Hand-over after a visit to a reforestation contractor who builds and repairs most of his own field equipment. Hand planting crews are getting scarce. He wants a battery-driven tracked carrier with a six-axis arm that pricks a hole and sets a plug seedling in it, and he wants to mend it himself with hand tools and catalogue spares.

What it must do:
- Set one plant about every 15 seconds, at 2 m spacing, in prepared forest soil. The hole is at least 115 mm deep, with up to 700 N of push. Harder spots may be skipped.
- Carry four seedling cassettes of 352 x 216 mm, two a side, up to 200 N a side.
- The arm carries 5 kg besides its planting tool, on an ISO 9409-1-50-4-M6 flange, because he will try other tools.
- Drive and stand on slopes of 15 degrees. Mean ground pressure stays under 15 kPa.
- Run four hours at an average of 600 W, on 48 V.
- Weigh 210 kg empty. For his trailer: 1.6 m wide, 1.5 m long and 1.7 m high at most, with the arm parked.
- Take his front tools of up to 30 kg, which hang on two 16 mm pins, 600 mm apart and 185 mm above the ground, with one top link.

It works in rain and mud. Covers see -20 °C in winter and 60 °C in the sun. People walk beside it, so they need stops on the machine and by radio. After a stop nothing may sag, roll or restart by itself.

We expect 20 a year. It is a premium machine: a lost planting day costs him more than a better part. We are a frame and machine shop. Tooling that needs hundreds of pieces to pay is out, and we have one frame welder.

## Design

**What the ground and the spike ask**

I start with the mass. The target is 210 kg empty, but my estimate comes to about 241 kg, so I size with that. With 40 kg of seedlings and 5 kg on the arm it is 286 kg, or 2,806 N.

The ground pressure shows why he asks for tracks. Four tyres 130 mm wide, each with 100 mm of contact, would press with 54 kPa. Two belts 130 mm wide with 820 mm between their idlers give 2,806 / (2 x 130 x 820) = 13 kPa, which settles the size of the belts.

A 15 degree slope asks 726 N. I add 10% of the load square to the ground as rolling drag, 271 N, which makes 997 N.

The push is the hard case for the arm. Five kilograms at 1.03 m is only 50 N m. But 700 N at 400 mm from the shoulder is 280 N m. An arm chosen by its payload would be too weak, so I build the joints around the push.

**Where the arm stands**

The lid of the box is the obvious seat, since it is clear all round. The shoulder would then stand 1,333 mm high. From wrist pitch axis to spike tip is 509 mm, so for a hole 130 mm deep that axis must sink 954 mm below the shoulder, 400 mm out. That is 1,035 mm away, and the arm has 510 + 440 = 950 mm. On a low shelf ahead of the box the shoulder is at 1,020 mm and the distance is 756 mm. The shelf wins.

Its price is overhang. The push acts 613 mm ahead of the box and tries to lift the nose about the rear idlers: 700 N x 1.253 m = 877 N m. Against 2,364 N of empty weight, the centre of mass must lie at least 371 mm ahead of the rear idler axle. I estimate about 470 mm, helped by the gearmotors at the front.

The shelf is 12.7 mm 6061 plate on four posts, 147 x 119 mm apart. The push puts about 370 N m on them, or 1.6 kN per post (370 / 0.119 / 2). With the lift itself and the tool's side offset, the worst front post pulls about 2.1 kN. The beams' top walls are only 2.5 mm thick, so each post stands on a welded 6.35 mm pad that leads the pull toward the side walls. At 960 pushes in four hours, those welds' fatigue must still be worked out.

**Tracks with the motors out of the mud**

A flat track would put the drive at idler height, 135 mm. Under a motor cover of 185 mm that leaves 42 mm of clearance. A triangular track lifts the sprocket to 380 mm and the cover's underside to 287 mm.

Each side has a bought 750 W servo motor with brake and a 25:1 planetary gearbox, good for 55 N m, 150 N m peak. At the belt's pitch radius of 102 mm that is 1,078 N from both sides, against the 997 N needed. At 120 rpm it drives 1.28 m/s. The sprocket shaft has two 6206 bearings of its own, the outer one 21 mm from the sprocket's middle, so belt pull stays out of the gearbox.

Idlers and rollers are turned from PA6 on aluminium hubs that hold the bearings, because nylon swells and would let go of a race. With the whole machine on one idler, its 42CrMo4 axle sees 2,806 x 25 / 785 = 89 MPa at the 20 mm step. The rollers hang on cranks with polyurethane springs and can rise 54 mm over a root. The rear idler's axle slides in slots, pushed by an M12 screw.

The middle of that idler lies 112 mm outboard of the middle of its rail, so it twists the rail. A plate over the rail's full height and a gusset at its end carry the twist into the rear beam and post.

The frame is laser-cut plate and sawn tube, S235, with S355 for the cheeks, axle plates and their pads. The cheeks locate the second beam by notches and the cross tube by holes, which saves the welder's time. Legs, deck and box are screwed on, so a bent one can be replaced in the field.

**Six joints, three sizes**

Every joint is a cartridge: strain wave reducer, frameless motor, brake, two encoders and driver board. It slides into its housing from the output end, and a failed one is exchanged whole.

- Base and shoulder: 1.6 N m x 160 x 0.75 = 192 N m, rated 190, peak 300. The push asks 280 before the arm's own weight helps. That is above the rating and inside the peak, so it must stay short.
- Elbow: rated 70, peak 110. The spike enters almost under it. The lever is 103 mm at the surface, 72 N m before the forearm's weight helps, and shrinks to 67 mm at full depth.
- Roll, pitch and flange: rated 22, peak 37. The tool's 100 mm side offset puts at most 16 N m on the roll joint. The flange twists the spike as it enters, to take friction off the cone.

The links are A356 sand castings with cast walls of at least 4 mm. Hollow links with crossing bores can't sensibly be milled from solid, and a pattern with one core suits 20 a year. In the upper arm's tube 280 N m gives about 11 MPa, so castability sets the wall. Cartridge housings, shafts and caps are turned.

The spike has a 6061 shaft and a hardened C45 tip, pinned so that the tip can be changed. Beside it is a gripper with one fixed and one moving finger. Its M6 spindle locks itself, so a seedling isn't dropped when power goes. The fingers are printed in PA12.

**Power, cables and stopping**

The battery is 48 V x 60 Ah = 2,880 Wh. Power, CAN and enable run from board to board through an 8.1 mm bore in each joint, so on the arm only the gripper's short lead runs outside, at the tool. The controller keeps each joint within its range so that the cores aren't wound up.

The stop buttons and the radio stop feed a two-channel safety relay. The drives ramp down. After 0.5 s both contactors and both enable lines drop, and every brake closes. Only the reset button restarts it. Downhill with a full battery the energy must go somewhere: at 0.6 m/s it is (726 - 271) x 0.6 = 273 W, and a 300 W brake chopper takes it. But firm ground has less drag, and with none it would be 726 x 0.6 = 436 W. The controller therefore holds it to 0.35 m/s down such slopes: with no drag and a 30 kg front tool that is 3,100 x sin 15 x 0.35 = 281 W.

**Building and mending it**

Weld and coat the frame, then fit posts, axles, hitch and shelf. Wheels and drives follow, then the belts, levered on with the rear idler slid forward. The arm goes up from the pedestal, each cable plugged before its cap closes. Box, trays and battery come last. The battery, 522 x 240 mm, lifts through a 580 x 270 mm opening.

**Check against the brief**

- Push of 700 N: met within peak torques. The shoulder exceeds its rating, so heating over a full day is to be tested, as is the nose staying down on level ground. Facing up a 15 degree slope, the full push lifts the nose if the centre of mass is more than about 0.32 m high ((0.470 x cos 15 - 0.371) / sin 15), and it is. On such slopes it must plant facing downhill. The controller enforces that by a push limit that follows the tilt sensor: 0.8 x 2,364 x (a cos t - h sin t) / 1.253, and 700 N at most. Here t is the nose-up tilt, a the distance of the centre of mass ahead of the rear idler axle and h its height, both in metres; the 0.8 is my margin. On level ground my 0.470 m allows 709 N. Under 0.464 m the full push is lost, and mass must move forward. Both lengths are still to be measured on the first machine, with the arm in its planting pose.
- Depth: the arm reaches 130 mm; whether 700 N gets there in his soil is to be tested. Without twisting, 700 N on the 38 mm cone is only 0.62 MPa. There is no hammer, so harder spots are skipped.
- Pace: to be tested. Driving 2 m takes 1.6 s (5.7 s down a 15 degree slope) and the longest base swing, 138 degrees, 1.4 s.
- Cassettes: four fit, located by pegs and the tray's rim; the load on the trays is to be tested. The far corner of the rear ones is 1.2 m from the base axis, beyond the flange's 1.03 m. I treat them as stock to be moved forward by hand. Whoever does that reaches into the arm's sweep, so he must press a stop button first, and nobody may reset until he is clear; a 300 x 50 mm sign on the outside of each tray says so. A presence sensor would also stop the machine for everyone who walks beside it. But a sign keeps nobody out of the arm's sweep. This stays open: before release a risk assessment must settle a guard or safely limited speed and force.
- Payload of 5 kg: met by estimate at the shoulder only, about 150 of 190 N m with the arm stretched. The load's centre must stay near the tool axis and within 250 mm of the pitch axis: that is 12 of its 22 N m, and the tool, with its side offset from the roll joint, needs the rest. At the elbow that load takes 49 x 0.69 = 34 of 70 N m; forearm and tool must still be added up.
- Slope: driving is to be tested. The rated torque has 8% to spare at my assumed drag; soft ground will use peak torque. With a 30 kg front tool the slope asks 3,100 x (sin 15 + 0.1 cos 15) = 1,102 N, above the rated 1,078 N: the motors' heating must be worked out, or the gear ratio raised. The brakes hold 1,960 N against 726 N. Tipping starts at about 25 degrees, an estimate to be tested.
- Ground pressure: met, 13 of 15 kPa. With a 30 kg front tool it is 14.5, which leaves 10 kg for an error in my mass, so the machine must be weighed.
- Four hours: met on paper, using 83% of a new battery. Once that has lost 17%, it must be replaced.
- Mass: missed, about 241 kg against 210. Taking out 31 kg would also lighten the nose against the push, so I ask him: is 241 kg acceptable?
- Size: met, 1.41 of 1.6 m wide, 1.33 of 1.5 m long and 1.53 of 1.7 m high when parked.
- Front tools: the 16 mm pins fit 16.5 mm holes, 600 mm apart and 184 mm up. The top link's size isn't given, so I must ask him for it. At 150 N a side each strut pulls 150 x 512 / 290 = 265 N, about 2 MPa at its bolt holes against 235. Driving with a tool on is to be tested.
- Covers: the hatch's corner screws have 1.1 mm of play and need 1.0 mm, so it must be fitted well centred, at about 20 °C. Hole tolerances can use up the 0.1 mm left, so these holes and the spacers' bores must be widened. Sealing against rain and mud is to be tested.
- Stops: only the reset button restarts it, and the shoulder's brake holds 3.2 x 160 = 512 N m against about 150. But power drops as the brakes close, so the arm may sag: the drives must close them first. Stopping distance is to be tested.
- Mending: met in part. Bearings, seals and screws are catalogue parts, but joint cartridges, their boards and the safety board come only from us. One spare cartridge of each size and a spare safety board therefore go with every machine, which adds to its price.
- Cost: not costed.

Two more weak spots. The hatch has twelve screws, so the battery is normally charged in place. And the roller cranks hang 56 mm above the ground, the plates beside the belts 92 mm and the hitch heads 135 mm, so stumps must be steered round.

To the buyer: the model below is the 241 kg machine, with nothing taken out to reach 210 kg. We won't release it without your answer on that, nor before the centre of mass is measured for the push limit and a risk assessment has settled how people are kept safe from the arm.

design.py (build123d, millimetres) builds the pieces and their assembly, and ends with product, the parts list, where each made piece names the folder of its shop programs. Its other words: bodies: what moves as one, the first standing still; joins: how the copies of a body hold; joints: a tree, each at 0 in the pose drawn; stops: copies that meet at the end of a range; couples: gears, screws, belts and cables; cables: drawn only; order: each copy with the way it comes from, and how far; show: about six seconds of the product at work; bends: pressed aside as the other moves; digs: goes into the ground; carries: the load of its use; yearly: how many are made in a year; spec: the ratings, loads, sizes and flows of such a product; drives: what moves each axis; tools: tool points with their payload; tolerances: datums, sizes and fits that matter, by piece. Part 1 of 4:

FILE: design.py
"""Tracked tree-planting robot with a six-axis arm, dibble and gripper. The front is toward -y; y = 0 is the front of the box."""

import math
from contextlib import contextmanager
from dataclasses import dataclass, replace
from functools import cache

from build123d import *


# Shop practice
lead = 0.5  # chamfer on bores, spigots and shaft ends
edge_break = 0.3  # on the cut edges of sheet and plate; not drawn
slip = 0.1  # off a spigot that slides into its bore
bond = 0.04  # play of a glued seat
tight = 0.02  # interference of a press fit
race_fit = 0.01  # of a ground k5 bearing seat
pitch = {2: 0.4, 2.5: 0.45, 3: 0.5, 4: 0.7, 5: 0.8, 6: 1, 8: 1.25, 10: 1.5, 12: 1.75}
clear = {2.5: 2.9, 3: 3.4, 4: 4.5, 5: 5.5, 6: 6.6, 8: 9, 10: 11, 12: 13}
clinch_sizes = {4: (5.4, 7.9), 5: (6.4, 8.7)}  # clinch nuts: hole, body
clinch_hole = clinch_sizes[5][0]
sleeve_size = (9.525, 2)  # a tube that keeps an M5 screw from crushing a hollow section: diameter, wall
key_access = 16  # hole in a tube's far wall for an M8 cap screw and its key

# Belts and wheels
gauge = 850
belt_w, belt_t, tread_h, groove_w = 130, 10, 10, 7
cord_depth = 5
lug_w, lug_l, lug_h = 22, 18, 18
window_w, window_l = 13, 15  # the two rows of drive holes
sprocket_y, sprocket_z = -108, 380  # the running gear is open, as on any tracked carrier
sprocket_r, sprocket_teeth, ring_t, tooth_h, tooth_root, tooth_tip = 97, 16, 6.35, 9, 13, 7
hub_d, hub_w, hub_pilot, hub_circle, hub_room, hub_boss, hub_floor, hub_end = 150, 38, 106, 128, 88, 50, 2, 45
idler_r, idler_dish, roller_r, roller_dish = 115, 200, 60, 90
wheel_w, wheel_web, wheel_groove, wheel_groove_h = 96, 50, 26, 22
nave_d, nave_flange, nave_flange_t, nave_nose, nave_circle, wheel_cap = 54, 75, 8, 1.5, 65, (48, 4, 15)  # the cap's dome, flange and height
idler_holes, idler_hole_d, idler_hole_circle = 6, 45, 122
idler_ys = (-180, 640)
idler_z = idler_r + belt_t + tread_h
roller_z = roller_r + belt_t + tread_h
axle_d, axle_shank, axle_collar, washer_t, washer_d, hub_washer_d = 20, 30, (34, 6), 4.76, 28, 40
axle_flange, axle_pilot, axle_circle, clamp_w = (74, 10), 16, 58, 57  # an idler's axle
bearings = {6204: (20, 47, 14, 28.6), 6206: (30, 62, 16, 40), 6700: (10, 15, 4, 11.7), 6803: (17, 26, 5, 19.9), 6804: (20, 32, 7, 23.8), 6805: (25, 37, 7, 28.8)}  # bore, outside, width, over the inner ring

# Roller cranks
pivot_ys, pivot_z, crank_reach, crank_t, crank_boss, crank_lift = (285, 520), 176, 140, 31.75, 24, 20
buffer_d, buffer_h, buffer_arm, buffer_squeeze, horn_arm, tail_arm = 40, 70, 55, 15, 100, (38, 56)  # 750 N of preload, 295 N at the roller
sleeve_d, bush_d, bush_l, bush_flange, hanger_w, hanger_t = 20, 26, 15, 40, 48, 6.35

# Frame
link_x, cheek_gap, outer_t, inner_t = 300, 76.2, 6.35, 4.76
cheek_x = link_x + cheek_gap / 2  # inner face of the outer cheek
frame_x = cheek_x + outer_t
inner_x = link_x - cheek_gap / 2 - inner_t
large_tube, small_tube, tube_wall, beam_wall = 50.8, 38.1, 1.9, 2.5
frame_top, beam_h, beam_front = 592, 101.6, -170
beam_y = beam_front + large_tube / 2
rail_z, rail_front, rear_y = 206, -180, 753  # the rail's underside; the middle of the rear posts
rail_x = cheek_x - large_tube / 2
rail_top = rail_z + large_tube
side_x, peak_y, slope, rear_top, rear_beam_z = 347, 530, 17, 530, 487
side_face = side_x + small_tube / 2
bracket_t, bracket_rim = 3.04, 36
bracket_outline = [(-45, 505), (795, 292), (795, 520), (peak_y, 602), (-45, frame_top)]
tube_y, tube_z, tube_d, tube_l, collar_d, collar_t = -205, 245, 41.275, 720, 58, 9.53
ear_y, ear_z, ear_r = -250, 608, 30
block_x, block_l, block_bolt_x = -84, 86, -108  # socket for an implement's top link
beam_bolt_x, beam_bolt_z = 196, 565  # an implement's earth strap goes here
bulkhead_t, bulkhead_z = 1.9, (228, 570)
axle_plate_y, axle_plate_z, slot_y, tension_y, tension_block, tension_x = (pivot_ys[1] + hanger_w / 2, 712), 98, (615, 652), 562, 28.575, 17
front_pad_y, rear_pad_y, axle_pad_z = (-214, -146), (578, 686), 102
post_pad_w, post_pad_t = 40, 6.35
post_drain_d, post_drain_h = 7, 9  # above the foot of a rear post
gusset_land, gusset_reach, gusset_rise = 5, 40, 19  # round the rail's end, along the low rear beam, up the rear post
middle_post_w, middle_post_z, middle_screw_zs = 76.2, (240, 538), (300, 440)
camera_z, camera_d = 554, 45

# Hitch
link_t, link_h, link_pin_y, link_z, link_end, head_z = 4.76, 63.5, 40, 172, -405, 184
strut_w, strut_pin_z, strut_ends, brace_t, brace_size = 25.4, 572, (17, 20), 4.76, (22, 42)
spacer_d, spacer_wall, spacer_hole = 19.05, 3, 19.5
head_d, head_disc, head_rib, head_nose, head_w, nose_h, head_pin = 98, 15, 47, 87, 30, 58, 16.5
tang_l, tang_h, tang_bolts = 64, 54, (18, 46)

# Track drives
drive_turn = 24  # the plugs look so far above straight ahead
cover_d, cover_t, cover_l, cover_r = 185, 1.52, 127, 28
cover_step, cover_step_z = 1, (58, 62)  # a seam spun into its side
plug_hole, plug_from_end, plug_spread = 20, 38, 12
gearbox_d, gearbox_l, gearbox_pilot, gearbox_circle, gearbox_back_circle, pilot_l = 115, 87, 72, 100, 90, 3
motor_plate_t, motor_plate_band = 15, 5
motor_d, motor_l, motor_flange, motor_flange_t, motor_pilot, motor_circle, motor_shaft_d = 120, 110, 130, 12, 110, 145, 19
motor_key_w, motor_keyway_w = 5.98, 6.06  # DIN 6885 sliding fit: key h9 (5.97 to 6), keyway D10 (6.03 to 6.08)
housing_d, housing_l, housing_flange, housing_flange_t, housing_seats = 80, 76, 130, 10, (20, 52)
stub_d, stub_l, shaft_collar, seal_w, key_size, key_depth, key_rise = 25, 50, 36, 7, (8, 7, 32), 4, 3.3
drive_size, drive_x, drive_z = (62, 210, 45), 77, 365

# Deck and box
deck_t, deck_z, deck_band, box_w, box_l = 2.28, 728, 42, 740, 795
post_w, post_ys, leg_foot, leg_bolt_zs = 31.75, (60, 225, 295), 310, (327, 436, 468)
step_z, step_back, skirt_z, skirt_end, step_post_x, skirt_gap, skirt_screw_zs = 684, -3, 594, 186, 300, (310, 660), (622, 658)
skirt_window = [(-135, 610), (25, 610), (25, 625), (-60, 660), (-135, 660)]
skirt_slit, skirt_hole_xs, skirt_hole_z, band_hole = (-324, 650, 32, 2.5), (266, 342), 660, (350, 705)  # the slit's place, length and width
wall_t, wall_top, wall_flange, lid_z = 1.9, 993, 30, 1025
wall_return, wall_foot, lid_play, drain_d, drain_spot = 25, 15, 0.2, 6, (300, 20)
strip_z, strip_ends, strip_screw_x = (961, 991), (338, 366), 320  # it stiffens the front wall under the lid's edge
corner_x, corner_ys = (box_w - post_w) / 2, (post_w / 2, box_l - post_w / 2)
across_zs, along_zs, top_screw_ys, top_screw_z = (770, 915, 970), (748, 865, 945), (140, box_l / 2, box_l - 140), 1009
window_y, window_z, pane_t, pane_lap = (196, 724), (757, 865), 4, 12
tape_t = 1.1  # the foam tape lets a pane grow and shrink on its wall
vent_y, vent_z, vent_slots, fan_w, fan_t, fan_holes = 115, 810, (5, 46, 5, 9), 70, 25, 61.5
panel_hole, panel_z, panel_xs = 22.5, 930, {"right stop": -260, "isolator": -90, "reset": 0, "charging": 90, "left stop": 260}
hatch_size, hatch_y, hatch_t, hatch_lap, hatch_edge = (640, 330), 595, 10, 30, 10
gasket_w, gasket_t, hatch_gap = 12, 4.5, 3  # the spacers squeeze the foam by a third
hatch_hole, hatch_spacer, hatch_washer = 7.2, (12.7, 2.5), (15, 5.3, 1)  # the hatch grows and shrinks under ISO 7093 washers
receiver_size, receiver_y = (64, 64, 33), 95
tray_w, tray_l, tray_z, tray_t, tray_rim, tray_back, tray_corner, tray_sweep = 335, 791, 888, 2.28, 60, 132, 35, (8, 42, 40)
cassette, cassette_play, peg_d, peg_h, peg_foot = (216, 352), 1, 12.7, 50, 8  # a tray takes two Hiko V93 cassettes
sign_size = (300, 50, 1)  # on the outside of a tray's rim
shelf_x, shelf_y, shelf_z, shelf_t, shelf_post_xs = (-35, 415), (-315, -5), 712, 12.7, (-12, 135)
shelf_pocket, shelf_pocket_x, shelf_pockets, shelf_rib, shelf_skin = (235, 62), 282, 4, 8, 3  # under its free end
apron_x, apron_y, apron_z, apron_t, apron_tab = (-35, 150), (-308, -174), 602, 1.9, 26
apron_slot, apron_holes, apron_hole_z = (4, 26, 4), ((36, 4.5), (52, 9)), 682  # x and sizes

# Inside the box
battery_size, battery_y, battery_play, handle_size, handle_y = (522, 240, 218), hatch_y, 3, (140, 16, 45), 60  # a 4D case
angle_w, angle_t, angle_h, angle_flare, angle_l, angle_bolt_xs = 38, 3.04, 28, (24, 35), 650, (-300, 0, 300)  # the flare's length and angle
stay_d, stay_x, stay_cone, bar_w, bar_h, bar_t = 19.05, 274.5, (13, 12), 46, 20, 3.04
bar_pad, bar_pad_x, floor_pad_y, pad_squeeze = (70, 34, 8), 220, 85, 2  # four foam pads under the case and two over it; they still press on a case that is 2 lower
panel_size, panel_y, panel_t, mount_d, mount_h = (580, 290), 240, 3.04, 25, 20
units = {  # length, width, height; x, y
    "Computer": ((200, 130, 60), (-140, 300)),
    "Converter": ((130, 75, 35), (-170, 160)),
    "Fuse block": ((120, 60, 35), (175, 335)),
    "Radio stop": ((80, 55, 30), (35, 335)),
    "Inrush limiter": ((60, 45, 30), (222, 165)),
    "Tilt sensor": ((36, 36, 20), (30, 255)),
    "Safety relay": ((98, 120, 23), (-25, 165)),
}
contactor_size, contactor_spots, unit_ear = (50, 50, 60), ((125, 250), (225, 250)), 14
safety_size, safety_spot, safety_holes, board_t = (110, 70), (100, 150), (100, 60), 1.6
safety_sockets = {
    "supply": (-36, -26), "left fan": (-14, -27), "computer": (10, -27), "right fan": (34, -27), "relay": (-28, 0), "reset": (10, 2), "enable": (36, 2),
    "left stop": (-34, 27), "radio stop": (-11, 27), "right stop": (34, 27), "coil 1": (10, 27), "coil 2": (22, 14),
}
gland_xs, gland_y, grommet_hole = (-drive_x, -45, 45, drive_x, 0), 55, 18
chopper_size, chopper_z = (230, 60, 30), 370  # behind the bulkhead, in the open air


@dataclass(frozen=True, eq=False)
class Driver:
    """A joint's circuit board, seen from the cap."""

    name: str
    d: float
    flat: float  # the leads pass here
    screws: tuple
    sockets: dict  # x, y and the way that each faces. The bus comes along the motor case and through the cable tube
    upright: bool  # its plugs stand on it, or lie flat
    core_d: float  # the bus cores that its plugs take


@dataclass(frozen=True)
class Joint:
    """One size of joint cartridge. z runs toward the output, and is 0 at the end of the housing."""

    size: int
    ratio: int
    gear_d: float  # strain wave unit, and the housing's seat
    gear_l: float
    gear_m: float
    gear_circle: float
    gear_screw_l: float
    out_d: float  # its output flange
    out_m: float
    out_circle: float
    out_screw_l: float
    cam_l: float
    spigot_d: float  # the next link's socket
    spigot_l: float
    cup_d: float
    rim_m: float  # radial screws
    rim_z: float
    shield_t: float
    seal: tuple  # on the rotor shaft: outside, width
    flange_t: float
    case_d: float
    back_t: float
    stator_d: float
    stator_l: float
    rotor_d: float
    rotor_bore: float
    bearing: int
    brake_d: float
    brake_l: float
    brake_circle: float
    brake_screw_l: float
    shoulder_d: float
    lead_d: float  # the motor's three leads
    driver: Driver

    journal = property(lambda j: bearings[j.bearing][0])
    race_d = property(lambda j: bearings[j.bearing][1])
    race_w = property(lambda j: bearings[j.bearing][2])
    lead_hole = property(lambda j: round(3 * j.lead_d + 3.3))
    lead_depth = property(lambda j: (j.case_d - j.stator_d) / 2 + 2.5)
    lead_way = property(lambda j: around(j.case_d, j.floor + lead_room / 2, [lead_angle])[0])
    passing_r = property(lambda j: j.case_d / 2 + 1.5)  # where leads go by the brake
    gear_pilot = property(lambda j: j.out_d + 4)
    cam_back = property(lambda j: j.gear_back + gear_pilot_l + 1)
    brake_seat = property(lambda j: max(j.journal - 1, tail_d))
    gear_front = property(lambda j: -lip_w - 1 - j.gear_m)
    gear_back = property(lambda j: j.gear_front - j.gear_l)
    case_front = property(lambda j: j.gear_back - j.shield_t)
    seat = property(lambda j: j.case_front - j.flange_t)
    case_screw_z = property(lambda j: j.case_front - j.flange_t / 2 - 0.5)
    front_race = property(lambda j: j.gear_back - race_lip - j.race_w)
    stator_front = property(lambda j: j.seat + 2)
    stator_back = property(lambda j: j.stator_front - j.stator_l)
    floor = property(lambda j: j.stator_back - lead_room)
    case_back = property(lambda j: j.floor - j.back_t)
    brake_back = property(lambda j: j.case_back - j.brake_l)
    board_z = property(lambda j: j.brake_back - standoff_l)
    shaft_end = property(lambda j: j.board_z + disc_gap)
    tube_end = property(lambda j: j.board_z - board_t - disc_gap - output_hub[1])


# Arm joints
power_driver = Driver("Driver board", 76, 30, ((23, 0), (-24, 21), (-24, -21)), {
    "motor": (2, 23.2, 0), "case": (2, -22.4, 0), "tube": (-22.4, 11, -90), "case signal": (19.5, -9, 0), "tube signal": (-7, -22, 180), "brake": (24, 9, 0)}, False, 2.2)
wrist_driver = Driver("Wrist board", 56, 24, ((11.5, 20), (-23, 0), (11.5, -20)), {
    "motor": (19, 8, 0), "case": (-10.3, -17.8, 240), "tube": (-10.3, 17.8, 120), "brake": (19, -8, 0)}, True, 1.8)
large = Joint(32, 160, 112, 37.5, 5, 102, 50, 80, 6, 58, 16, 12, 100, 20, 76, 6, 11, 4, (32, 4), 15, 92, 10, 85, 27, 52, 28, 6805, 83, 17, 70, 20, 100, 2.2, power_driver)
medium = Joint(25, 100, 85, 32.5, 4, 77, 45, 60, 5, 43, 14, 11, 75, 17, 56, 5, 9.5, 5, (26, 4), 14, 75, 10, 69, 30, 42, 23, 6804, 71, 16, 58, 20, 79, 1.9, power_driver)
small = Joint(17, 100, 62, 22, 3, 56, 30, 44, 4, 31, 12, 9, 52, 12, 40, 4, 7.6, 3, (23, 3), 11, 54, 8, 50, 16, 30, 19, 6803, 54, 13, 41, 16, 58, 1.5, wrist_driver)
cuff = replace(small, spigot_d=86, spigot_l=34, cup_d=70, rim_m=5, rim_z=26)  # the hub that carries the forearm
lip_w, output_z, output_floor, output_pilot, seam = 6, -6.5, 6, (20, 2), 1
race_lip, gear_pilot_l, lead_room, lead_notch, wave_t, wave_squeeze = 2.5, 2, 4, 19.05, 0.6, 0.2
shaft_bore, tail_d, tube_od, tube_t, tube_seat = 12.5, 16.8, 11.112, 1.5, 6
disc_d, disc_t, disc_gap, chip_r, motor_hub, output_hub = 30, 2, 1.4, 11.2, (25, 8), (18, 7)  # nonius encoder discs; their hubs' diameter and length
board_hole, standoff_l = 12, 10
rim_angles, side_angles, three_angles, head_sink = range(30, 360, 60), (90, 150, 210, 270), (60, 180, 300), 0.4
dowel_d, dowel_l, dowel_angle = 3, 8, 120
cap_t, cap_skirt, cap_wall, cap_step, cap_screw_z, cap_boss = 4, 14, 5, 7, 5.5, 8.5
o_cord, o_width, o_depth, cap_groove_z, spigot_groove_z = 1.5, 2.2, 1.15, -12, 2.4  # O-rings, squeezed by 23%

# Arm links
arm_x, arm_y, foot_d, foot_t, foot_circle, foot_dowel = 8, -213, 190, 12.7, 170, 6  # the upper arm sweeps 25 clear of the box
pedestal_h, pedestal_ds, pedestal_flange, pedestal_room, gland_m, gland_spot = 161, (135, 148), 20, 126, 16, (-10, -18)
cast_wall, cast_fillet, core_round, land = 4, 3, 2.5, 8
shoulder_d, shoulder_l, shoulder_neck, shoulder_h, barrel_offset = 135, 156, 128, 134, 70
upper_l, upper_hubs, upper_hub_l, upper_tube, upper_tube_z = 510, (120, 100), 103, (90, 84), 53
elbow_d, elbow_l, elbow_neck, elbow_reach = 100, 150, 92, 200
fore_l, cuff_d, cuff_l, cuff_draft, fore_tube, fore_offsets = 240, 100, 59, 5, 64, (30, 12)
wrist_d, wrist_l, wrist_seam, wrist_neck, wrist_offset, wrist_drop = 72, 124, 42, 64, 100, 53
lean, elbow_bend, tool_lean = 25, 118.5, 4

# Tool, along the last axis from the wrist's seam
flange_z, sensor_z, sensor_seams, adapter_z, adapter_d = 25, 60, (33, 46), 86, 64
iso_circle, iso_pilot, iso_dowel = 50, 31.5, 6  # ISO 9409-1-50-4-M6
yoke_t, yoke_end, yoke_screw_x = 25.4, 172, 24
yoke_outline = [(30, adapter_z), (30, 96), (48, 104), (48, 132), (24, 160), (16, yoke_end)]
yoke_window = [(10, 112), (37, 112), (37, 126), (26, 137), (10, 137)]
spike_d, spike_socket, pin_d, spike_pin_z, tip_z, tip_d, tip_l, tip_spigot = 25.4, (16, 28), 5, 160, 368, 38, 88, (14, 20)
grip_x, grip_depth, grip_z, grip_plate, grip_h, grip_block, grip_lug = (-24, 165), 50, 136, 6, 25, 50, (8, 28)
spindle_y, spindle_z, spindle_motor, guide_y, guide_x, grip_screw_x = 27, 150.5, (16, 52), 50, (60, 156), 17
carriage_l, carriage_t, carriage_sink = 30, 9, 3.7
guide_h, guide_holes, guide_thread = 10, (10, 15), 3  # an MGN9C block, tapped M3 x 3
finger_w, finger_t, finger_y, finger_x, finger_screw_x, finger_sink, pad_size = 58, 18, (34, 190), 17, 9, 10, (70, 16, 3)
grip_stroke, grip_open = 60, 36


# ---------------------------------------------------------------- Places and features

X, Y, Z = Vector(1, 0, 0), Vector(0, 1, 0), Vector(0, 0, 1)
UP, DOWN = (Align.CENTER, Align.CENTER, Align.MIN), (Align.CENTER, Align.CENTER, Align.MAX)
CUT = Mode.SUBTRACT
SIDES = (-1, 1)


def sin(degrees):
    return math.sin(math.radians(degrees))


def cos(degrees):
    return math.cos(math.radians(degrees))


def spot(x, y, z, out=Z, along=None):
    """A place on a face: its z looks out of the face."""
    return Plane((x, y, z), x_dir=along or (X if abs(out.X) < 0.5 else Y - out * out.Y), z_dir=out).location


def circle_of(d, z, angles, out=Z):
    return [spot(d / 2 * cos(a), d / 2 * sin(a), z, out) for a in angles]


def around(d, z, angles):
    return [spot(d / 2 * cos(a), d / 2 * sin(a), z, Vector(cos(a), sin(a), 0), Z) for a in angles]


def corners(length, width, z, x=0, y=0, out=Z):
    return [spot(x + i * length / 2, y + k * width / 2, z, out) for i in SIDES for k in SIDES]


def turned(*profile, mode=Mode.ADD, at=Location()):
    """Revolves corners (diameter, z) about z; a third number chamfers that corner."""
    points = []
    for before, here, after in zip(profile[-1:] + profile[:-1], profile, profile[1:] + profile[:1]):
        a, b, c = (Vector(p[0] / 2, p[1]) for p in (before, here, after))
        points += [b + (p - b).normalized() * here[2] for p in (a, c)] if len(here) > 2 else [b]
    face = Face(Wire.make_polygon([(p.X, 0, p.Y) for p in points]))
    revolve(at * face, Axis.Z.located(at), mode=mode)


def ring(outside, inside, z0, z1, mode=Mode.ADD):
    turned((inside, z0), (outside, z0), (outside, z1), (inside, z1), mode=mode)


def holes(spots, d, depth):
    with Locations(*[s * Pos(0, 0, 1) for s in spots]):
        Cylinder(d / 2, depth + 1, align=DOWN, mode=CUT)


def drilled(spots, d, depth, *mouth):
    """Blind holes that end in the drill's point."""
    for s in spots:
        turned(*(mouth or [(0, 1), (d, 1)]), (d, -depth), (0, -depth - 0.3 * d), mode=CUT, at=s)


def tapped(spots, m, depth):
    """Blind threads, with the core hole two pitches deeper."""
    core = round(m - pitch[m] + 0.01, 1)
    drilled(spots, core, depth + 2 * pitch[m], (0, 1), (m, 1), (m, -depth), (core, -depth))


def countersunk(spots, m, depth, above=1.6):
    head, rise = 2.24 * m, min(above - 0.1, 1.5)
    for s in spots:
        turned((0, above), (head + 2 * rise, above), (head + 2 * rise, rise), (clear[m], (clear[m] - head) / 2), (clear[m], -depth), (0, -depth), mode=CUT, at=s * Rot(0, 0, 45))


def counterbored(spots, m, sink, depth):
    holes(spots, round(1.5 * m + 2), sink)
    holes(spots, clear[m], depth)


def box_tube(w, h, wall, start, end):
    with BuildSketch(Plane.XY.offset(start)) as section:
        RectangleRounded(w, h, wall + 1)
        RectangleRounded(w - 2 * wall, h - 2 * wall, 1, mode=CUT)
    extrude(section.sketch, end - start)


def square_bar(length):
    with BuildSketch() as section:
        RectangleRounded(post_w, post_w, 1.5)
    extrude(section.sketch, length)


def fold(start, end, out, down, t, leg, r=None):
    """A square flange on the sheet's edge from start to end, both on its outer face; the inside radius is one thickness."""
    r, run = r or t, Vector(end) - Vector(start)
    with BuildSketch(Plane(start, x_dir=out, z_dir=out.cross(down))) as section:
        with BuildLine():
            RadiusArc((0, 0), (r + t, r + t), -(r + t))
            Polyline((r + t, r + t), (r + t, leg), (r, leg), (r, r + t))
            RadiusArc((r, r + t), (0, t), r)
            Line((0, t), (0, 0))
        make_face()
    extrude(section.sketch, run.length, dir=run.normalized())


def block(x0, x1, y0, y1, z0, z1, mode=Mode.ADD):
    with Locations(((x0 + x1) / 2, (y0 + y1) / 2, (z0 + z1) / 2)):
        Box(abs(x1 - x0), abs(y1 - y0), abs(z1 - z0), mode=mode)


def rounded(points, r, mode=Mode.ADD):
    """A polygon with round corners, in the sketch that is open; a third number is that corner's own radius."""
    face = Face(Wire.make_polygon([p[:2] for p in points]))
    for p in points:
        if radius := (p[2] if len(p) > 2 else r):
            face = face.fillet_2d(radius, [min(face.vertices(), key=lambda v: math.dist((v.X, v.Y), p[:2]))])
    add(face if face.normal_at().Z > 0 else -face, mode=mode)


def circles(d, *points):
    with Locations(*points):
        Circle(d / 2, mode=CUT)


# ---------------------------------------------------------------- Frame. Plates along the machine are drawn in its y and z.

shelf_posts = [(x, y) for y in (beam_y, -large_tube / 2) for x in shelf_post_xs]
step_posts = [(s * step_post_x, beam_y) for s in SIDES] + shelf_posts
gearbox_angles = range(45, 360, 90)
ear = [(ear_y - ear_r, ear_z + ear_r, ear_r - 2), (ear_y + ear_r, ear_z + ear_r, ear_r - 2), (beam_front - 8, frame_top, 0)]
second_notch = [(-large_tube, frame_top, 0), (-large_tube, frame_top - large_tube, 0), (0, frame_top - large_tube, 0)]
hitch_pins = [(ear_y, ear_z), (ear_y, strut_pin_z), (link_pin_y, link_z)]
axle_angles = range(45, 360, 90)


def axle_holes():
    """For the front axle's pilot and four bolts, in the sketch that is open."""
    circles(axle_pilot + 0.3, (idler_ys[0], idler_z))
    circles(clear[8], *[Pos(idler_ys[0], idler_z) * s for s in circle_of(axle_circle, 0, axle_angles)])


def axle_slots():
    """The rear axle's pilot and both pairs of its bolts slide in these."""
    reach = axle_circle / 2 * cos(axle_angles[0])
    for z, width in ((0, axle_pilot + 0.3), (reach, clear[8]), (-reach, clear[8])):
        with Locations((sum(slot_y) / 2, idler_z + z)):
            SlotCenterToCenter(slot_y[1] - slot_y[0] + 2 * abs(z), width, mode=CUT)


def post_holes(spots, height):
    """An M8 screw goes up through the top wall of a tube; its head lies inside."""
    holes(spots, clear[8], beam_wall + 1)
    holes([s * Pos(0, 0, -height) * Rot(180, 0, 0) for s in spots], key_access, beam_wall + 1)


def sleeve_holes(spots, width):
    """A sleeve goes through the near wall of a tube, and bears on the far one."""
    holes(spots, 9.8, beam_wall + 1)
    holes(spots, clear[5], width + 1)


@cache
def make_outer_cheek():
    with BuildPart() as part:
        with BuildSketch():
            rounded([*ear, *second_notch, (0, 440, 40), (250, 235), (250, 160), (90, 160, 30), (40, 128, 30), (idler_ys[0] - 40, 92, 34), (-240, tube_z), (-222, 340, 60), (ear_y - ear_r, 520, 60)], 12)
            rounded([(-5, 272), (160, 272), (-5, 405)], 8, CUT)
            circles(gearbox_pilot + 0.3, (sprocket_y, sprocket_z))
            circles(clear[8], *[(sprocket_y - gearbox_circle / 2 * cos(a + drive_turn), sprocket_z + gearbox_circle / 2 * sin(a + drive_turn)) for a in gearbox_angles])
            circles(tube_d + 0.4, (tube_y, tube_z))
            axle_holes()
            circles(clear[12], *hitch_pins)
        extrude(amount=outer_t)
    return part.part


@cache
def make_inner_cheek():
    low, back = frame_top - beam_h, beam_front + large_tube
    with BuildPart() as part:
        with BuildSketch():
            rounded([*ear, (beam_front, frame_top, 0), (beam_front, low, 0), (back, low, 0), (back, frame_top, 0), *second_notch, (12, frame_top - large_tube, 0), (12, 270, 40),
                     (link_pin_y + 30, 200, 25), (link_pin_y + 30, link_z - 28, 26), (link_pin_y - 20, link_z - 28, 25), (-60, 212, 30), (-238, 212, 30), (-238, 275, 25), (-205, 345, 60), (ear_y - ear_r, 545, 60)], 12)
            circles(gearbox_d + 2, (sprocket_y, sprocket_z))
            circles(tube_d + 0.4, (tube_y, tube_z))
            circles(clear[12], *hitch_pins)
        extrude(amount=inner_t)
    return part.part


@cache
def make_side_bracket():
    with BuildPart() as part:
        with BuildSketch():
            rounded(bracket_outline, 5)
            rounded([(0, 532), (758, 338), (758, 492), (peak_y - 5, frame_top - bracket_rim + 6), (0, frame_top - bracket_rim)], 5, CUT)
        extrude(amount=bracket_t)
    return part.part


@cache
def make_axle_plate():  # butts on the hanger, and is welded along the rail's top corner
    (y0, y1), top = axle_plate_y, rail_top
    with BuildPart() as part:
        with BuildSketch():
            rounded([(y0, top), (y0, axle_plate_z), (rear_pad_y[1] + 4, axle_plate_z, 25), (y1, top)], 6)
            axle_slots()
        extrude(amount=outer_t)
    return part.part


@cache
def make_front_pad():  # doubles the cheek round the axle, up to the rail
    y0, y1 = front_pad_y
    with BuildPart() as part:
        with BuildSketch():
            rounded([(y0, rail_z, 0), (y0, axle_pad_z), (y1, axle_pad_z + 2), (y1 + 30, rail_z, 0)], 12)
            axle_holes()
        extrude(amount=outer_t)
    return part.part


@cache
def make_rear_pad():  # doubles the axle plate, up to the rail
    y0, y1 = rear_pad_y
    with BuildPart() as part:
        with BuildSketch():
            rounded([(y0, rail_z, 0), (y0, axle_pad_z), (y1, axle_pad_z), (y1 + 12, rail_z, 0)], 14)
            axle_slots()
        extrude(amount=outer_t)
    return part.part


@cache
def make_rail_gusset():  # closes the rail, and leads the rear idler's moment into beam and post; drawn in x and z
    inside, low, beam_top = cheek_x - large_tube, rail_z - gusset_land, rail_top + small_tube
    with BuildPart() as part:
        with BuildSketch():
            rounded([(inside - gusset_land, low), (cheek_x + gusset_land, low), (side_face, rail_top), (side_face, beam_top + gusset_rise),
                     (side_face - small_tube, beam_top + gusset_rise), (inside - gusset_reach, beam_top), (inside - gusset_reach, rail_top)], 3)
            circles(post_drain_d, (rail_x, rail_z + tube_wall + post_drain_d / 2))
            circles(post_drain_d + 2, (side_x, beam_top + post_drain_h))
        extrude(amount=bracket_t)
    return part.part


@cache
def make_tension_block():
    with BuildPart() as part:
        Box(tension_block, tension_block, tension_block)
        with Locations((tension_x - tension_block / 2, 0)):
            Hole(12 / 2)
    return part.part


@cache
def make_hanger():
    top = rail_top - 12 - pivot_z
    with BuildPart() as part:
        with BuildSketch():
            rounded([(-hanger_w / 2, top), (-hanger_w / 2, -crank_boss, 20), (hanger_w / 2, -crank_boss, 20), (hanger_w / 2, top)], 4)
            circles(clear[12], (0, 0))
        extrude(amount=hanger_t)
    return part.part


drive_holes = (drive_size[1] - 30, drive_size[0] - 22)
drive_screws = [(s * drive_x + i * drive_holes[1] / 2, drive_z + k * drive_holes[0] / 2) for s in SIDES for i in SIDES for k in SIDES]
bulkhead_cables = [(s * drive_x, 515) for s in SIDES]
chopper_screws = [(s * (chopper_size[0] + unit_ear) / 2, chopper_z) for s in SIDES]


@cache
def make_bulkhead():  # drawn in x and z
    with BuildPart() as part:
        with BuildSketch():
            with Locations((0, sum(bulkhead_z) / 2)):
                RectangleRounded(2 * inner_x, bulkhead_z[1] - bulkhead_z[0], 3)
            circles(grommet_hole, *bulkhead_cables)
            circles(clear[4], *drive_screws, *chopper_screws)
            circles(clear[5], *[(0, z) for z in middle_screw_zs])
        extrude(amount=bulkhead_t)
    return part.part


@cache
def make_front_beam():
    with BuildPart() as part:
        box_tube(large_tube, beam_h, beam_wall, -cheek_x, cheek_x)
        post_holes([spot(0, beam_h / 2, x, Y) for x, y in step_posts if y == beam_y], beam_h)
        holes([spot(large_tube / 2, camera_z - frame_top + beam_h / 2, 0, X)], 20.5, large_tube + 1)
        holes([spot(large_tube / 2, beam_bolt_z - frame_top + beam_h / 2, beam_bolt_x, X)], clear[8], large_tube + 1)
    return part.part


@cache
def make_second_beam():
    with BuildPart() as part:
        box_tube(large_tube, large_tube, beam_wall, -side_face, side_face)
        post_holes([spot(0, large_tube / 2, x, Y) for x in shelf_post_xs], large_tube)
    return part.part


@cache
def make_post_pad():  # leads a step post's pull into the beam's side walls, by a 3 mm fillet weld all round
    with BuildPart() as part:
        with BuildSketch():
            RectangleRounded(post_pad_w, post_pad_w, 4)
            circles(clear[8], (0, 0))
        extrude(amount=post_pad_t)
    return part.part


@cache
def make_tube(w, start, end):
    with BuildPart() as part:
        box_tube(w, w, tube_wall, start, end)
    return part.part


def make_rail():
    return make_tube(large_tube, rail_front, rear_y + small_tube / 2)


def make_low_rear_beam():
    return make_tube(small_tube, -side_face, side_face)


def make_high_rear_beam():
    return make_tube(small_tube, small_tube - side_face, side_face - small_tube)


@cache
def make_link_socket():
    with BuildPart() as part:
        box_tube(large_tube, large_tube, tube_wall, -block_l / 2, block_l / 2)
        holes([spot(large_tube / 2, 0, block_bolt_x - block_x, X)], clear[8], large_tube + 1)
    return part.part


@cache
def make_top_rail():
    with BuildPart() as part:
        box_tube(small_tube, small_tube, beam_wall, 0, peak_y)
        post_holes([spot(small_tube / 2, 0, y, X) for y in post_ys], small_tube)
    return part.part


slope_l = (rear_y - small_tube / 2 - peak_y) / cos(slope)


@cache
def make_slope_rail():
    upright = Vector(sin(slope), 0, cos(slope))
    with BuildPart() as part:
        box_tube(small_tube, small_tube, tube_wall, -small_tube, slope_l + small_tube)
        split(bisect_by=Plane((0, 0, 0), z_dir=upright), keep=Keep.TOP)
        split(bisect_by=Plane((0, 0, slope_l), z_dir=upright), keep=Keep.BOTTOM)
    return part.part


@cache
def make_rear_post():
    with BuildPart() as part:
        box_tube(small_tube, small_tube, beam_wall, rail_top + small_tube, rear_top)
        holes([spot(0, small_tube / 2, z, Y) for z in leg_bolt_zs], clear[8], small_tube + 1)
        holes([spot(0, small_tube / 2, rail_top + small_tube + post_drain_h, Y)], post_drain_d, beam_wall + 1)  # lets out the rain that runs down the leg
    return part.part


@cache
def make_round_tube(d, wall, length):
    with BuildPart() as part:
        ring(d, d - 2 * wall, 0, length)
    return part.part


def make_cross_tube():
    return make_round_tube(tube_d, tube_wall, tube_l)


@cache
def make_washer(d, bore, t):
    with BuildPart() as part:
        Cylinder(d / 2, t, align=UP)
        Hole(bore / 2)
    return part.part


def make_tube_collar():
    return make_washer(collar_d, tube_d + 0.4, collar_t)


@cache
def make_middle_post():
    with BuildPart() as part:
        box_tube(middle_post_w, large_tube, tube_wall, *middle_post_z)
        sleeve_holes([spot(0, -large_tube / 2, z, -Y) for z in middle_screw_zs], large_tube)
    return part.part


def make_post_sleeve():
    return make_round_tube(*sleeve_size, large_tube - tube_wall)


# ---------------------------------------------------------------- Hitch


@cache
def make_link_plate():
    h, back = link_h / 2, link_pin_y + link_h / 2
    with BuildPart() as part:
        with BuildSketch():
            rounded([(back, link_z - h, h - 1), (back, link_z + h, h - 1), (ear_y - 20, link_z + h, 60), (ear_y - 70, head_z + h, 60), (link_end, head_z + h), (link_end, head_z - h), (ear_y, link_z - h, 60)], 2)
            circles(clear[12], (link_pin_y, link_z), (ear_y, link_z))
            circles(clear[10], *[(link_end + y, head_z) for y in tang_bolts])
        extrude(amount=link_t)
    return part.part


@cache
def make_strut():
    with BuildPart() as part:
        box_tube(strut_w, strut_w, beam_wall, link_z - strut_ends[1], strut_pin_z + strut_ends[0])
        holes([spot(strut_w / 2, 0, z, X) for z in (link_z, strut_pin_z)], spacer_hole, strut_w + 1)  # each bolt clamps a spacer that lies in these
    return part.part


@cache
def make_strut_brace():
    w, h = brace_size
    with BuildPart() as part:
        with BuildSketch():
            rounded([(0, 0, 0), (0, -h, 0), (5, -h), (w, -6), (w, 0)], 2)
        extrude(amount=brace_t)
    return part.part


def make_long_spacer():
    return make_round_tube(spacer_d, spacer_wall, strut_w)


def make_short_spacer():
    return make_round_tube(spacer_d, spacer_wall, strut_w - link_t)


@cache
def make_hitch_head():
    with BuildPart() as part:
        Cylinder(head_d / 2, head_disc, align=UP)
        with BuildSketch():
            Circle(head_d / 2)
            Rectangle(head_w, head_d, mode=Mode.INTERSECT)
        extrude(amount=head_rib)
        with BuildSketch():
            RectangleRounded(head_w, nose_h, 8)
        extrude(amount=head_nose)
        with BuildSketch():
            RectangleRounded(strut_w, tang_h, 3)
        extrude(amount=-tang_l)
        holes([spot(strut_w / 2, 0, -z, X) for z in tang_bolts], clear[10], strut_w + 1)
        holes([spot(head_w / 2, 0, (head_rib + head_nose) / 2, X)], head_pin, head_w + 1)
    return part.part


# ---------------------------------------------------------------- Running gear

row_x = (hub_w + ring_t) / 2
crank_drop = pivot_z - roller_z
pad_z = rail_z - pivot_z - buffer_h + buffer_squeeze
crank_x = rail_x + crank_t / 2
wheel_race_d, wheel_race_w = bearings[6204][1:3]


@cache
def make_wheel(r, dish):
    w, web, groove, root = wheel_w / 2, wheel_web / 2, wheel_groove / 2, 2 * (r - wheel_groove_h)
    half = [(root, groove), (2 * r, groove), (2 * r, w, 3), (dish, w, 1), (dish - 10, web), (nave_d, web, lead)]
    with BuildPart() as part:
        turned(*half, *[(p[0], -p[1], *p[2:]) for p in half[::-1]])
        holes(circle_of(nave_circle, web, axle_angles), clear[4], wheel_web + 1)
    return part.part


@cache
def make_wheel_hub():
    """Holds both bearings and the seal, whatever the nylon round it does."""
    web, seat, d = wheel_web / 2, wheel_race_d - tight, nave_d - slip / 2
    back, nose, shoulder = -web - nave_flange_t, web + nave_nose, web - wheel_race_w
    with BuildPart() as part:
        turned((seat, back, lead), (nave_flange, back, lead), (nave_flange, -web), (d, -web), (d, nose, lead), (seat, nose, lead),
               (seat, shoulder), (wheel_race_d - 6, shoulder), (wheel_race_d - 6, -shoulder), (seat, -shoulder))
        holes(circle_of(nave_circle, -web, axle_angles), 4, nave_flange_t + 1)
    return part.part


@cache
def make_wheel_cap():
    """z = 0 lies on the wheel's web."""
    (dome, t, h), recess = wheel_cap, nave_nose + 0.5
    with BuildPart() as part:
        turned((nave_d + slip, 0, 0.3), (nave_flange, 0), (nave_flange, t, lead), (dome, t), (dome, h, 1.5), (0, h), (0, h - 2), (dome - 5, h - 2), (dome - 5, recess), (nave_d + slip, recess))
        holes(circle_of(nave_circle, t, axle_angles), clear[4], t + 1)
    return part.part


@cache
def make_idler():
    with BuildPart() as part:
        add(make_wheel(idler_r, idler_dish))
        with PolarLocations(idler_hole_circle / 2, idler_holes):
            Hole(idler_hole_d / 2)
    return part.part


def make_roller():
    return make_wheel(roller_r, roller_dish)


def axle(face_x, spigot, collar):
    """z = 0 is the shoulder that is drawn against the plate or crank; the wheel's seal runs on the shank."""
    race, (spigot_d, spigot_l), (collar_d, collar_t) = gauge / 2 - wheel_web / 2 - face_x, spigot, collar
    end = race + wheel_web - 0.5
    turned((0, -spigot_l), (spigot_d - 0.03, -spigot_l, lead), (spigot_d - 0.03, 0), (collar_d, 0, lead), (collar_d, collar_t, lead), (axle_shank, collar_t, 1), (axle_shank, race - 1.5), (washer_d - 1, race),
           (axle_d - tight, race), (axle_d - tight, end, lead), (0, end))
    tapped([spot(0, 0, end)], 10, 23)


@cache
def make_idler_axle():
    with BuildPart() as part:
        axle(frame_x, (axle_pilot, 2 * outer_t - 0.5), axle_flange)
        holes(circle_of(axle_circle, axle_flange[1], axle_angles), 8, axle_flange[1] + 1)
    return part.part


@cache
def make_roller_axle():
    with BuildPart() as part:
        axle(crank_x, (axle_d, crank_t - 0.5), axle_collar)
        tapped([spot(0, 0, 0.5 - crank_t, -Z)], 10, 23)
    return part.part


@cache
def make_axle_clamp():
    with BuildPart() as part:
        with BuildSketch():
            RectangleRounded(clamp_w, clamp_w, 8)
            circles(clear[8], *circle_of(axle_circle, 0, axle_angles))
        extrude(amount=washer_t)
    return part.part


@cache
def make_sleeve(d, bore, length):
    with BuildPart() as part:
        turned((bore, 0, 0.3), (d, 0, 0.3), (d, length, 0.3), (bore, length, 0.3))
    return part.part


def make_wheel_spacer():
    return make_sleeve(washer_d - 3, axle_d + 0.3, wheel_web - 2 * wheel_race_w)


def make_pivot_sleeve():
    return make_sleeve(sleeve_d - slip, 12.5, large_tube)


def make_axle_washer():
    return make_washer(washer_d, clear[10], washer_t)


def make_hub_washer():
    return make_washer(hub_washer_d, clear[10], washer_t)


@cache
def make_crank():
    horn_z = (rail_z - pivot_z - horn_arm * sin(crank_lift)) / cos(crank_lift)  # the horn meets the rail at full lift
    eye, b, (near, far), top = (-crank_reach, -crank_drop), crank_boss, tail_arm, rail_z - pivot_z  # the tail meets it at full droop
    with BuildPart() as part:
        with BuildSketch():
            rounded([(far, top, 2), (near, top, 2), (b, b, 8), (-b, b, b - 1), (-b, pad_z, 7), (-horn_arm + 18, pad_z, 8), (-horn_arm + 8, horn_z, 6), (-horn_arm, horn_z, 0),
                     (eye[0] - b, eye[1] + 10, 30), (eye[0] - b, eye[1] - b, b - 1), (eye[0] + 10, eye[1] - b, 28), (far, 8, 12)], 0)
            circles(bush_d, (0, 0))
            circles(axle_d, eye)
        extrude(amount=crank_t)
        tapped([spot(-buffer_arm, pad_z, crank_t / 2, Y)], 8, 16)
    return part.part


@cache
def make_crank_bush():
    flange = (large_tube - crank_t) / 2 - 0.2
    with BuildPart() as part:
        turned((sleeve_d, -bush_l, lead), (bush_d + 2 * tight, -bush_l, lead), (bush_d + 2 * tight, 0), (bush_flange, 0), (bush_flange, flange, lead), (sleeve_d, flange, lead))
    return part.part


hub_angles = range(0, 360, 60)


@cache
def make_sprocket_ring():
    with BuildPart() as part:
        with BuildSketch():
            Circle(sprocket_r)
            with PolarLocations(sprocket_r, sprocket_teeth):
                rounded([(-2, -tooth_root / 2, 0), (1, -tooth_root / 2, 0), (tooth_h, -tooth_tip / 2), (tooth_h, tooth_tip / 2), (1, tooth_root / 2, 0), (-2, tooth_root / 2, 0)], 2)
            circles(hub_pilot + 0.3, (0, 0))
            circles(clear[8], *circle_of(hub_circle, 0, hub_angles))
        extrude(amount=ring_t)
    return part.part


shaft_d, shaft_race_d, shaft_race_w = bearings[6206][:3]
key_w, key_h, key_l = key_size
hub_shoulder = gauge / 2 + hub_floor - frame_x  # along the sprocket shaft, from the cheek
shaft_end = hub_shoulder + hub_end - hub_floor - 0.5
clip_z, clip_t, clip_groove = housing_seats[0] - shaft_race_w, 1.5, 28.6  # DIN 471, 30
clip_back, shaft_journal = clip_z - clip_t - 0.1, (-4 + lead, housing_seats[1] + shaft_race_w)
key_seats = [(stub_d, -stub_l + 6 + key_l / 2), (shaft_d, (hub_shoulder + shaft_end) / 2)]


@cache
def make_sprocket_hub():
    w, pilot = hub_w / 2, hub_w / 2 + ring_t
    with BuildPart() as part:
        turned((shaft_d, hub_floor, lead), (hub_room, hub_floor), (hub_room, -pilot, lead), (hub_pilot, -pilot, lead), (hub_pilot, -w), (hub_d, -w, lead), (hub_d, w, lead),
               (hub_pilot, w), (hub_pilot, pilot, lead), (hub_boss, pilot), (hub_boss, hub_end, 1), (shaft_d, hub_end, lead))
        block(0, shaft_d / 2 + key_rise, -key_w / 2, key_w / 2, 0, hub_end, CUT)  # DIN 6885 keyway
        holes(circle_of(hub_circle, w, hub_angles), clear[8], hub_w + 1)
    return part.part


@cache
def make_sprocket_shaft():
    collar, seat, journal = shaft_journal[1], shaft_d - tight, shaft_d + race_fit
    with BuildPart() as part:
        turned((0, -stub_l), (stub_d - tight, -stub_l, 1), (stub_d - tight, -4), (journal, -4, lead), (journal, clip_back), (clip_groove, clip_back), (clip_groove, clip_z), (journal, clip_z),
               (journal, collar), (shaft_collar, collar, 1), (shaft_collar, hub_shoulder, lead), (seat, hub_shoulder), (seat, shaft_end, 1), (0, shaft_end))
        for d, z in key_seats:
            with BuildSketch(Plane((d / 2 - key_depth, 0, z), x_dir=Z, z_dir=X)):
                SlotOverall(key_l, key_w)
            extrude(amount=key_h, mode=CUT)
        tapped([spot(0, 0, shaft_end)], 10, 23)
    return part.part


@cache
def make_bearing_housing():
    (back, front), bore = housing_seats, shaft_race_d - tight
    with BuildPart() as part:
        turned((bore, -pilot_l, lead), (gearbox_pilot, -pilot_l, lead), (gearbox_pilot, 0), (housing_flange, 0, lead), (housing_flange, housing_flange_t, 1), (housing_d, housing_flange_t), (housing_d, housing_l, 1),
               (bore, housing_l, lead), (bore, front), (bore - 7, front), (bore - 7, back), (bore, back))
        holes(circle_of(gearbox_circle, housing_flange_t, gearbox_angles), clear[8], housing_flange_t + 1)
    return part.part


cover_bore = cover_d - 2 * cover_t
cover_screw_z = -(motor_plate_t + motor_plate_band) / 2
cover_angles = range(0, 360, 90)
motor_recess = 4


@cache
def make_motor_plate():
    """z = 0 lies on the back of the gearbox."""
    t, band = motor_plate_t, motor_plate_band
    with BuildPart() as part:
        turned((gearbox_pilot, 0, lead), (cover_d, 0, lead), (cover_d, -band), (cover_bore - 0.2, -band), (cover_bore - 0.2, -t, 1), (motor_pilot, -t, lead), (motor_pilot, motor_recess - t), (gearbox_pilot, motor_recess - t))
        countersunk(circle_of(gearbox_back_circle, motor_recess - t + 0.1, cover_angles, -Z), 8, t, 0.6)
        holes(circle_of(motor_circle, 0, gearbox_angles), 8, t + 1)
        tapped(around(cover_bore - 0.2, cover_screw_z, cover_angles), 4, 10)
    return part.part


# The inside of the cover from its middle outward, as radius and depth: two shallow steps, then the round edge
cover_face = [(0, 0), (22, 0), (28, 3), (44, 3), (49, 5), (cover_bore / 2 - cover_step - cover_r, 5)]
cover_depth = cover_l - cover_t
cover_top = -motor_plate_band - cover_depth
cover_side = [(cover_bore / 2 - cover_step * k, z) for k, z in zip((1, 1, 0, 0), (cover_face[-1][1] + cover_r, *cover_step_z, cover_depth))]
plug_seat = cover_d - 2 * cover_step


@cache
def make_motor_cover():
    with BuildPart() as part:
        with BuildSketch(Plane.XZ):
            with BuildLine():
                Polyline(*cover_face)
                RadiusArc(cover_face[-1], cover_side[0], -cover_r)
                side = [(r + cover_t, z - cover_t * k) for (r, z), k in zip(cover_side, (0, 0.12, 0.12, 0))]
                Polyline(*cover_side, *side[::-1])
                outer = [(r + cover_t * k, z - cover_t) for (r, z), k in zip(cover_face, (0, 0.24, 0.24, 0.19, 0.19, 0))]
                RadiusArc(side[0], outer[-1], cover_r + cover_t)
                Polyline(*outer[::-1], cover_face[0])
            make_face()
        revolve(axis=Axis.Z)
        holes(around(cover_d, cover_screw_z - cover_top, cover_angles), clear[4], 5)
        holes(around(plug_seat, plug_from_end, (-plug_spread, plug_spread)), plug_hole, 5)
    return part.part


# ---------------------------------------------------------------- Deck, step and shelf. Sheets are drawn with the outer face of their base at z = 0.

step_post_l = step_z - deck_t - frame_top - post_pad_t
deck_post_l = deck_z - deck_t - frame_top
riser_l = shelf_z - shelf_t - step_z
step_w = side_x + post_w / 2 + deck_t
deck_posts = [(s * side_x, y) for s in SIDES for y in (*post_ys, rear_y)]
box_corners = [(s * corner_x, y) for s in SIDES for y in corner_ys]
angle_ys = [battery_y + s * (battery_size[1] / 2 + battery_play) for s in SIDES]
stays = [(s * stay_x, battery_y) for s in SIDES]
angle_hole = 22  # from the angle's heel
mounts = [(i * (panel_size[0] / 2 - 18), panel_y + k * (panel_size[1] / 2 - 18)) for i in SIDES for k in SIDES]
foot_angles, foot_dowel_angles = range(45, 360, 90), (90, 270)
foot_at = spot(arm_x, arm_y, 0, Z, Y)
gland_at = foot_at * Pos(*gland_spot)
apron_screws = [(x, apron_y[0] + 15) for x in (apron_x[0] + 55, apron_x[1] - 30)]


@cache
def make_post(length, cross=()):
    with BuildPart() as part:
        square_bar(length)
        tapped([spot(0, 0, length), spot(0, 0, 0, -Z)], 8, 20)
        if cross:
            holes([spot(post_w / 2, 0, z - frame_top, X) for z in cross], 5, post_w + 1)
    return part.part


def make_step_post():
    return make_post(step_post_l)


def make_deck_post():
    return make_post(deck_post_l)


def make_skirt_post():
    return make_post(deck_post_l, skirt_screw_zs)


@cache
def make_rear_leg():
    length = deck_z - deck_t - leg_foot
    with BuildPart() as part:
        square_bar(length)
        tapped([spot(0, 0, length)], 8, 20)
        holes([spot(0, post_w / 2, z - leg_foot, Y) for z in leg_bolt_zs], clear[8], post_w + 1)
    return part.part


@cache
def make_shelf_riser():
    with BuildPart() as part:
        square_bar(riser_l)
        Hole(clear[8] / 2)
    return part.part

@cache
def make_step():
    t, bend, drop = deck_t, 2 * deck_t, step_z - skirt_z
    w, front = step_w - bend, beam_front + bend
    with BuildPart() as part:
        block(-w, w, front, step_back, -t, 0)
        fold((t - w, front, 0), (w - t, front, 0), -Y, -Z, t, drop)
        block(-skirt_gap[0] / 2, skirt_gap[0] / 2, beam_front - 1, front, -drop - 1, skirt_gap[1] - step_z, CUT)
        for s in SIDES:
            fold((s * w, front + t, 0), (s * w, step_back, 0), s * X, -Z, t, drop)
            block(s * (step_w - t), s * step_w, step_back, skirt_end, -drop, -bend - t)
            holes([spot(s * step_w, post_ys[0], z - step_z, s * X) for z in skirt_screw_zs], clear[5], t + 1)
            with BuildSketch(Plane.YZ.offset(s * step_w)):
                rounded([(y, z - step_z) for y, z in skirt_window], 4)
            extrude(amount=t + 1, both=True, mode=CUT)
        holes([spot(x, y, 0) for x, y in step_posts], clear[8], t + 1)
        with BuildSketch(Plane.XZ.offset(-beam_front)):
            with Locations((skirt_slit[0], skirt_slit[1] - step_z)):
                SlotOverall(*skirt_slit[2:], rotation=90)
        extrude(amount=-t, mode=CUT)
        holes([spot(x, beam_front, skirt_hole_z - step_z, -Y) for x in skirt_hole_xs], clear[5], t + 1)
    return part.part


def pan(w, y0, y1, t, leg):
    """A sheet with four flanges down and open corners, by its outer sizes."""
    x, a, b = w / 2 - 2 * t, y0 + 2 * t, y1 - 2 * t
    block(-x, x, a, b, -t, 0)
    for s, y in zip(SIDES, (a, b)):
        fold((s * x, a + t, 0), (s * x, b - t, 0), s * X, -Z, t, leg)
        fold((t - x, y, 0), (x - t, y, 0), s * Y, -Z, t, leg)


@cache
def make_deck():
    with BuildPart() as part:
        pan(box_w, 0, box_l, deck_t, deck_band)
        holes([spot(x, y, 0) for x, y in deck_posts + box_corners + stays], clear[8], deck_t + 1)
        holes([spot(x, y + s * angle_hole, 0) for s, y in zip(SIDES, angle_ys) for x in angle_bolt_xs] + [spot(x, y, 0) for x, y in mounts], clear[6], deck_t + 1)
        holes([spot(x, gland_y, 0) for x in gland_xs], gland_m + 0.3, deck_t + 1)
        holes(corners(2 * drain_spot[0], box_l - 2 * drain_spot[1], 0, y=box_l / 2), drain_d, deck_t + 1)
        holes([spot(s * band_hole[0], 0, band_hole[1] - deck_z, -Y) for s in SIDES], clear[5], deck_t + 1)
    return part.part


@cache
def make_shelf():
    with BuildPart() as part:
        with BuildSketch():
            with Locations((sum(shelf_x) / 2, sum(shelf_y) / 2)):
                RectangleRounded(shelf_x[1] - shelf_x[0], shelf_y[1] - shelf_y[0], 6)
            with Locations((arm_x, arm_y)):
                Circle(foot_d / 2)
            circles(gland_m, gland_at)
        extrude(amount=-shelf_t)
        with BuildSketch(Plane.XY.offset(-shelf_t)):
            with Locations((shelf_pocket_x, sum(shelf_y) / 2)), GridLocations(0, shelf_pocket[1] + shelf_rib, 1, shelf_pockets):
                RectangleRounded(*shelf_pocket, 12)
        extrude(amount=shelf_t - shelf_skin, mode=CUT)
        countersunk([spot(x, y, -0.1) for x, y in shelf_posts], 8, shelf_t + 1)
        countersunk([spot(x, y, -0.1) for x, y in apron_screws], 5, shelf_t + 1)
        holes([foot_at * s for s in circle_of(foot_circle, 0, foot_angles)], 8, shelf_t + 1)
        drilled([foot_at * s for s in circle_of(foot_circle, 0, foot_dowel_angles)], foot_dowel, 9)
    return part.part


@cache
def make_apron():
    """z = 0 is the underside of the shelf."""
    t, (x0, x1), (y0, y1), low = apron_t, apron_x, apron_y, apron_z - shelf_z + shelf_t
    with BuildPart() as part:
        block(x0 + 2 * t, x1 - 2 * t, y0, y0 + t, low, -2 * t)
        fold((x0 + 3 * t, y0, -2 * t), (x1 - 3 * t, y0, -2 * t), Z, Y, t, apron_tab)
        for s, x in zip(SIDES, apron_x):
            fold((x - 2 * s * t, y0, low), (x - 2 * s * t, y0, -3 * t), s * X, Y, t, y1 - y0)
            with BuildSketch(Plane.YZ.offset(x)):
                with Locations(((y0 + y1) / 2 + 4, low / 2 - t)):
                    RectangleRounded(y1 - y0 - 40, -low - 34, 4)
            extrude(amount=t + 1, both=True, mode=CUT)
        holes([spot(x, y, 0) for x, y in apron_screws], clinch_hole, t + 1)
        with BuildSketch(Plane((0, y0, apron_hole_z - shelf_z + shelf_t), x_dir=X, z_dir=-Y)):
            with Locations((apron_slot[0], 0)):
                SlotOverall(*apron_slot[1:])
            for x, d in apron_holes:
                with Locations((x, 0)):
                    Circle(d / 2)
        extrude(amount=-t, mode=CUT)
    return part.part


# ---------------------------------------------------------------- Box and trays

corner_l = wall_top - deck_z
lid_w = box_w - 2 * post_w
hatch_opening = [side - 2 * hatch_lap for side in hatch_size]
hatch_screws = [(i * (hatch_size[0] / 2 - hatch_edge) / 2, hatch_y + k * (hatch_size[1] / 2 - hatch_edge)) for i in range(-2, 3) for k in (-1, 0, 1) if k or abs(i) == 2]
receiver_screws = [(s * 22, receiver_y) for s in SIDES]
strip_screws = [(s * strip_screw_x, sum(strip_z) / 2) for s in SIDES]
fan_screws = [(vent_y + i * fan_holes / 2, vent_z + k * fan_holes / 2) for i in SIDES for k in SIDES]


@cache
def make_corner_post():
    with BuildPart() as part:
        square_bar(corner_l)
        tapped([spot(0, 0, corner_l), spot(0, 0, 0, -Z)], 8, 12)
        holes([spot(post_w / 2, 0, z - deck_z, X) for z in across_zs] + [spot(0, post_w / 2, z - deck_z, Y) for z in along_zs], clear[5], post_w + 1)
    return part.part


def wall(x0, x1, low, top, nut_zs, nut_depth):
    """A wall between two corner posts, drawn with y up and its flanges toward -z."""
    t = wall_t
    block(x0 + 2 * t, x1 - 2 * t, low, top - 2 * t, -t, 0)
    fold((x0 + 3 * t, top - 2 * t, 0), (x1 - 3 * t, top - 2 * t, 0), Y, -Z, t, wall_return)
    for s, x in zip(SIDES, (x0, x1)):
        fold((x - 2 * s * t, deck_z + 3 * t, 0), (x - 2 * s * t, wall_top - 3 * t, 0), s * X, -Z, t, wall_flange)
        holes([spot(x, z, -nut_depth, s * X) for z in nut_zs], clinch_hole, t + 1)


def end_wall():
    """It laps over the deck's edge, and rises behind the lid's to carry it."""
    wall(post_w - box_w / 2, box_w / 2 - post_w, deck_z - deck_band, lid_z - wall_t, across_zs, post_w / 2 + wall_t)


@cache
def make_front_wall():
    with BuildPart() as part:
        end_wall()
        holes([spot(x, z, 0) for x, z in strip_screws], clear[4], wall_t + 1)
    return part.part


@cache
def make_wall_strip():
    (low, top), (short, long) = strip_z, strip_ends
    with BuildPart() as part:
        with BuildSketch():
            rounded([(-short, low), (short, low), (long, top), (-long, top)], 2)
            circles(clear[4], *strip_screws)
        extrude(amount=wall_t)
    return part.part


@cache
def make_rear_wall():
    with BuildPart() as part:
        end_wall()
        holes([spot(x, panel_z, 0) for x in panel_xs.values()], panel_hole, wall_t + 1)
    return part.part


@cache
def make_right_wall():
    (count, length, width, step), t = vent_slots, wall_t
    with BuildPart() as part:
        wall(post_w, box_l - post_w, deck_z + 2 * t, wall_top, along_zs, post_w / 2)
        fold((post_w + 3 * t, deck_z + 2 * t, 0), (box_l - post_w - 3 * t, deck_z + 2 * t, 0), -Y, -Z, t, wall_foot)
        with BuildSketch():
            with Locations((sum(window_y) / 2, sum(window_z) / 2)):
                RectangleRounded(window_y[1] - window_y[0], window_z[1] - window_z[0], 6)
            with Locations((vent_y, vent_z)), GridLocations(0, step, 1, count):
                SlotOverall(length, width)
            with Locations(*fan_screws):
                Circle(clear[4] / 2)
        extrude(amount=-wall_t, mode=CUT)
    return part.part


@cache
def make_left_wall():
    with BuildPart() as part:
        add(mirror(make_right_wall(), Plane.YZ, mode=Mode.PRIVATE))
    return part.part
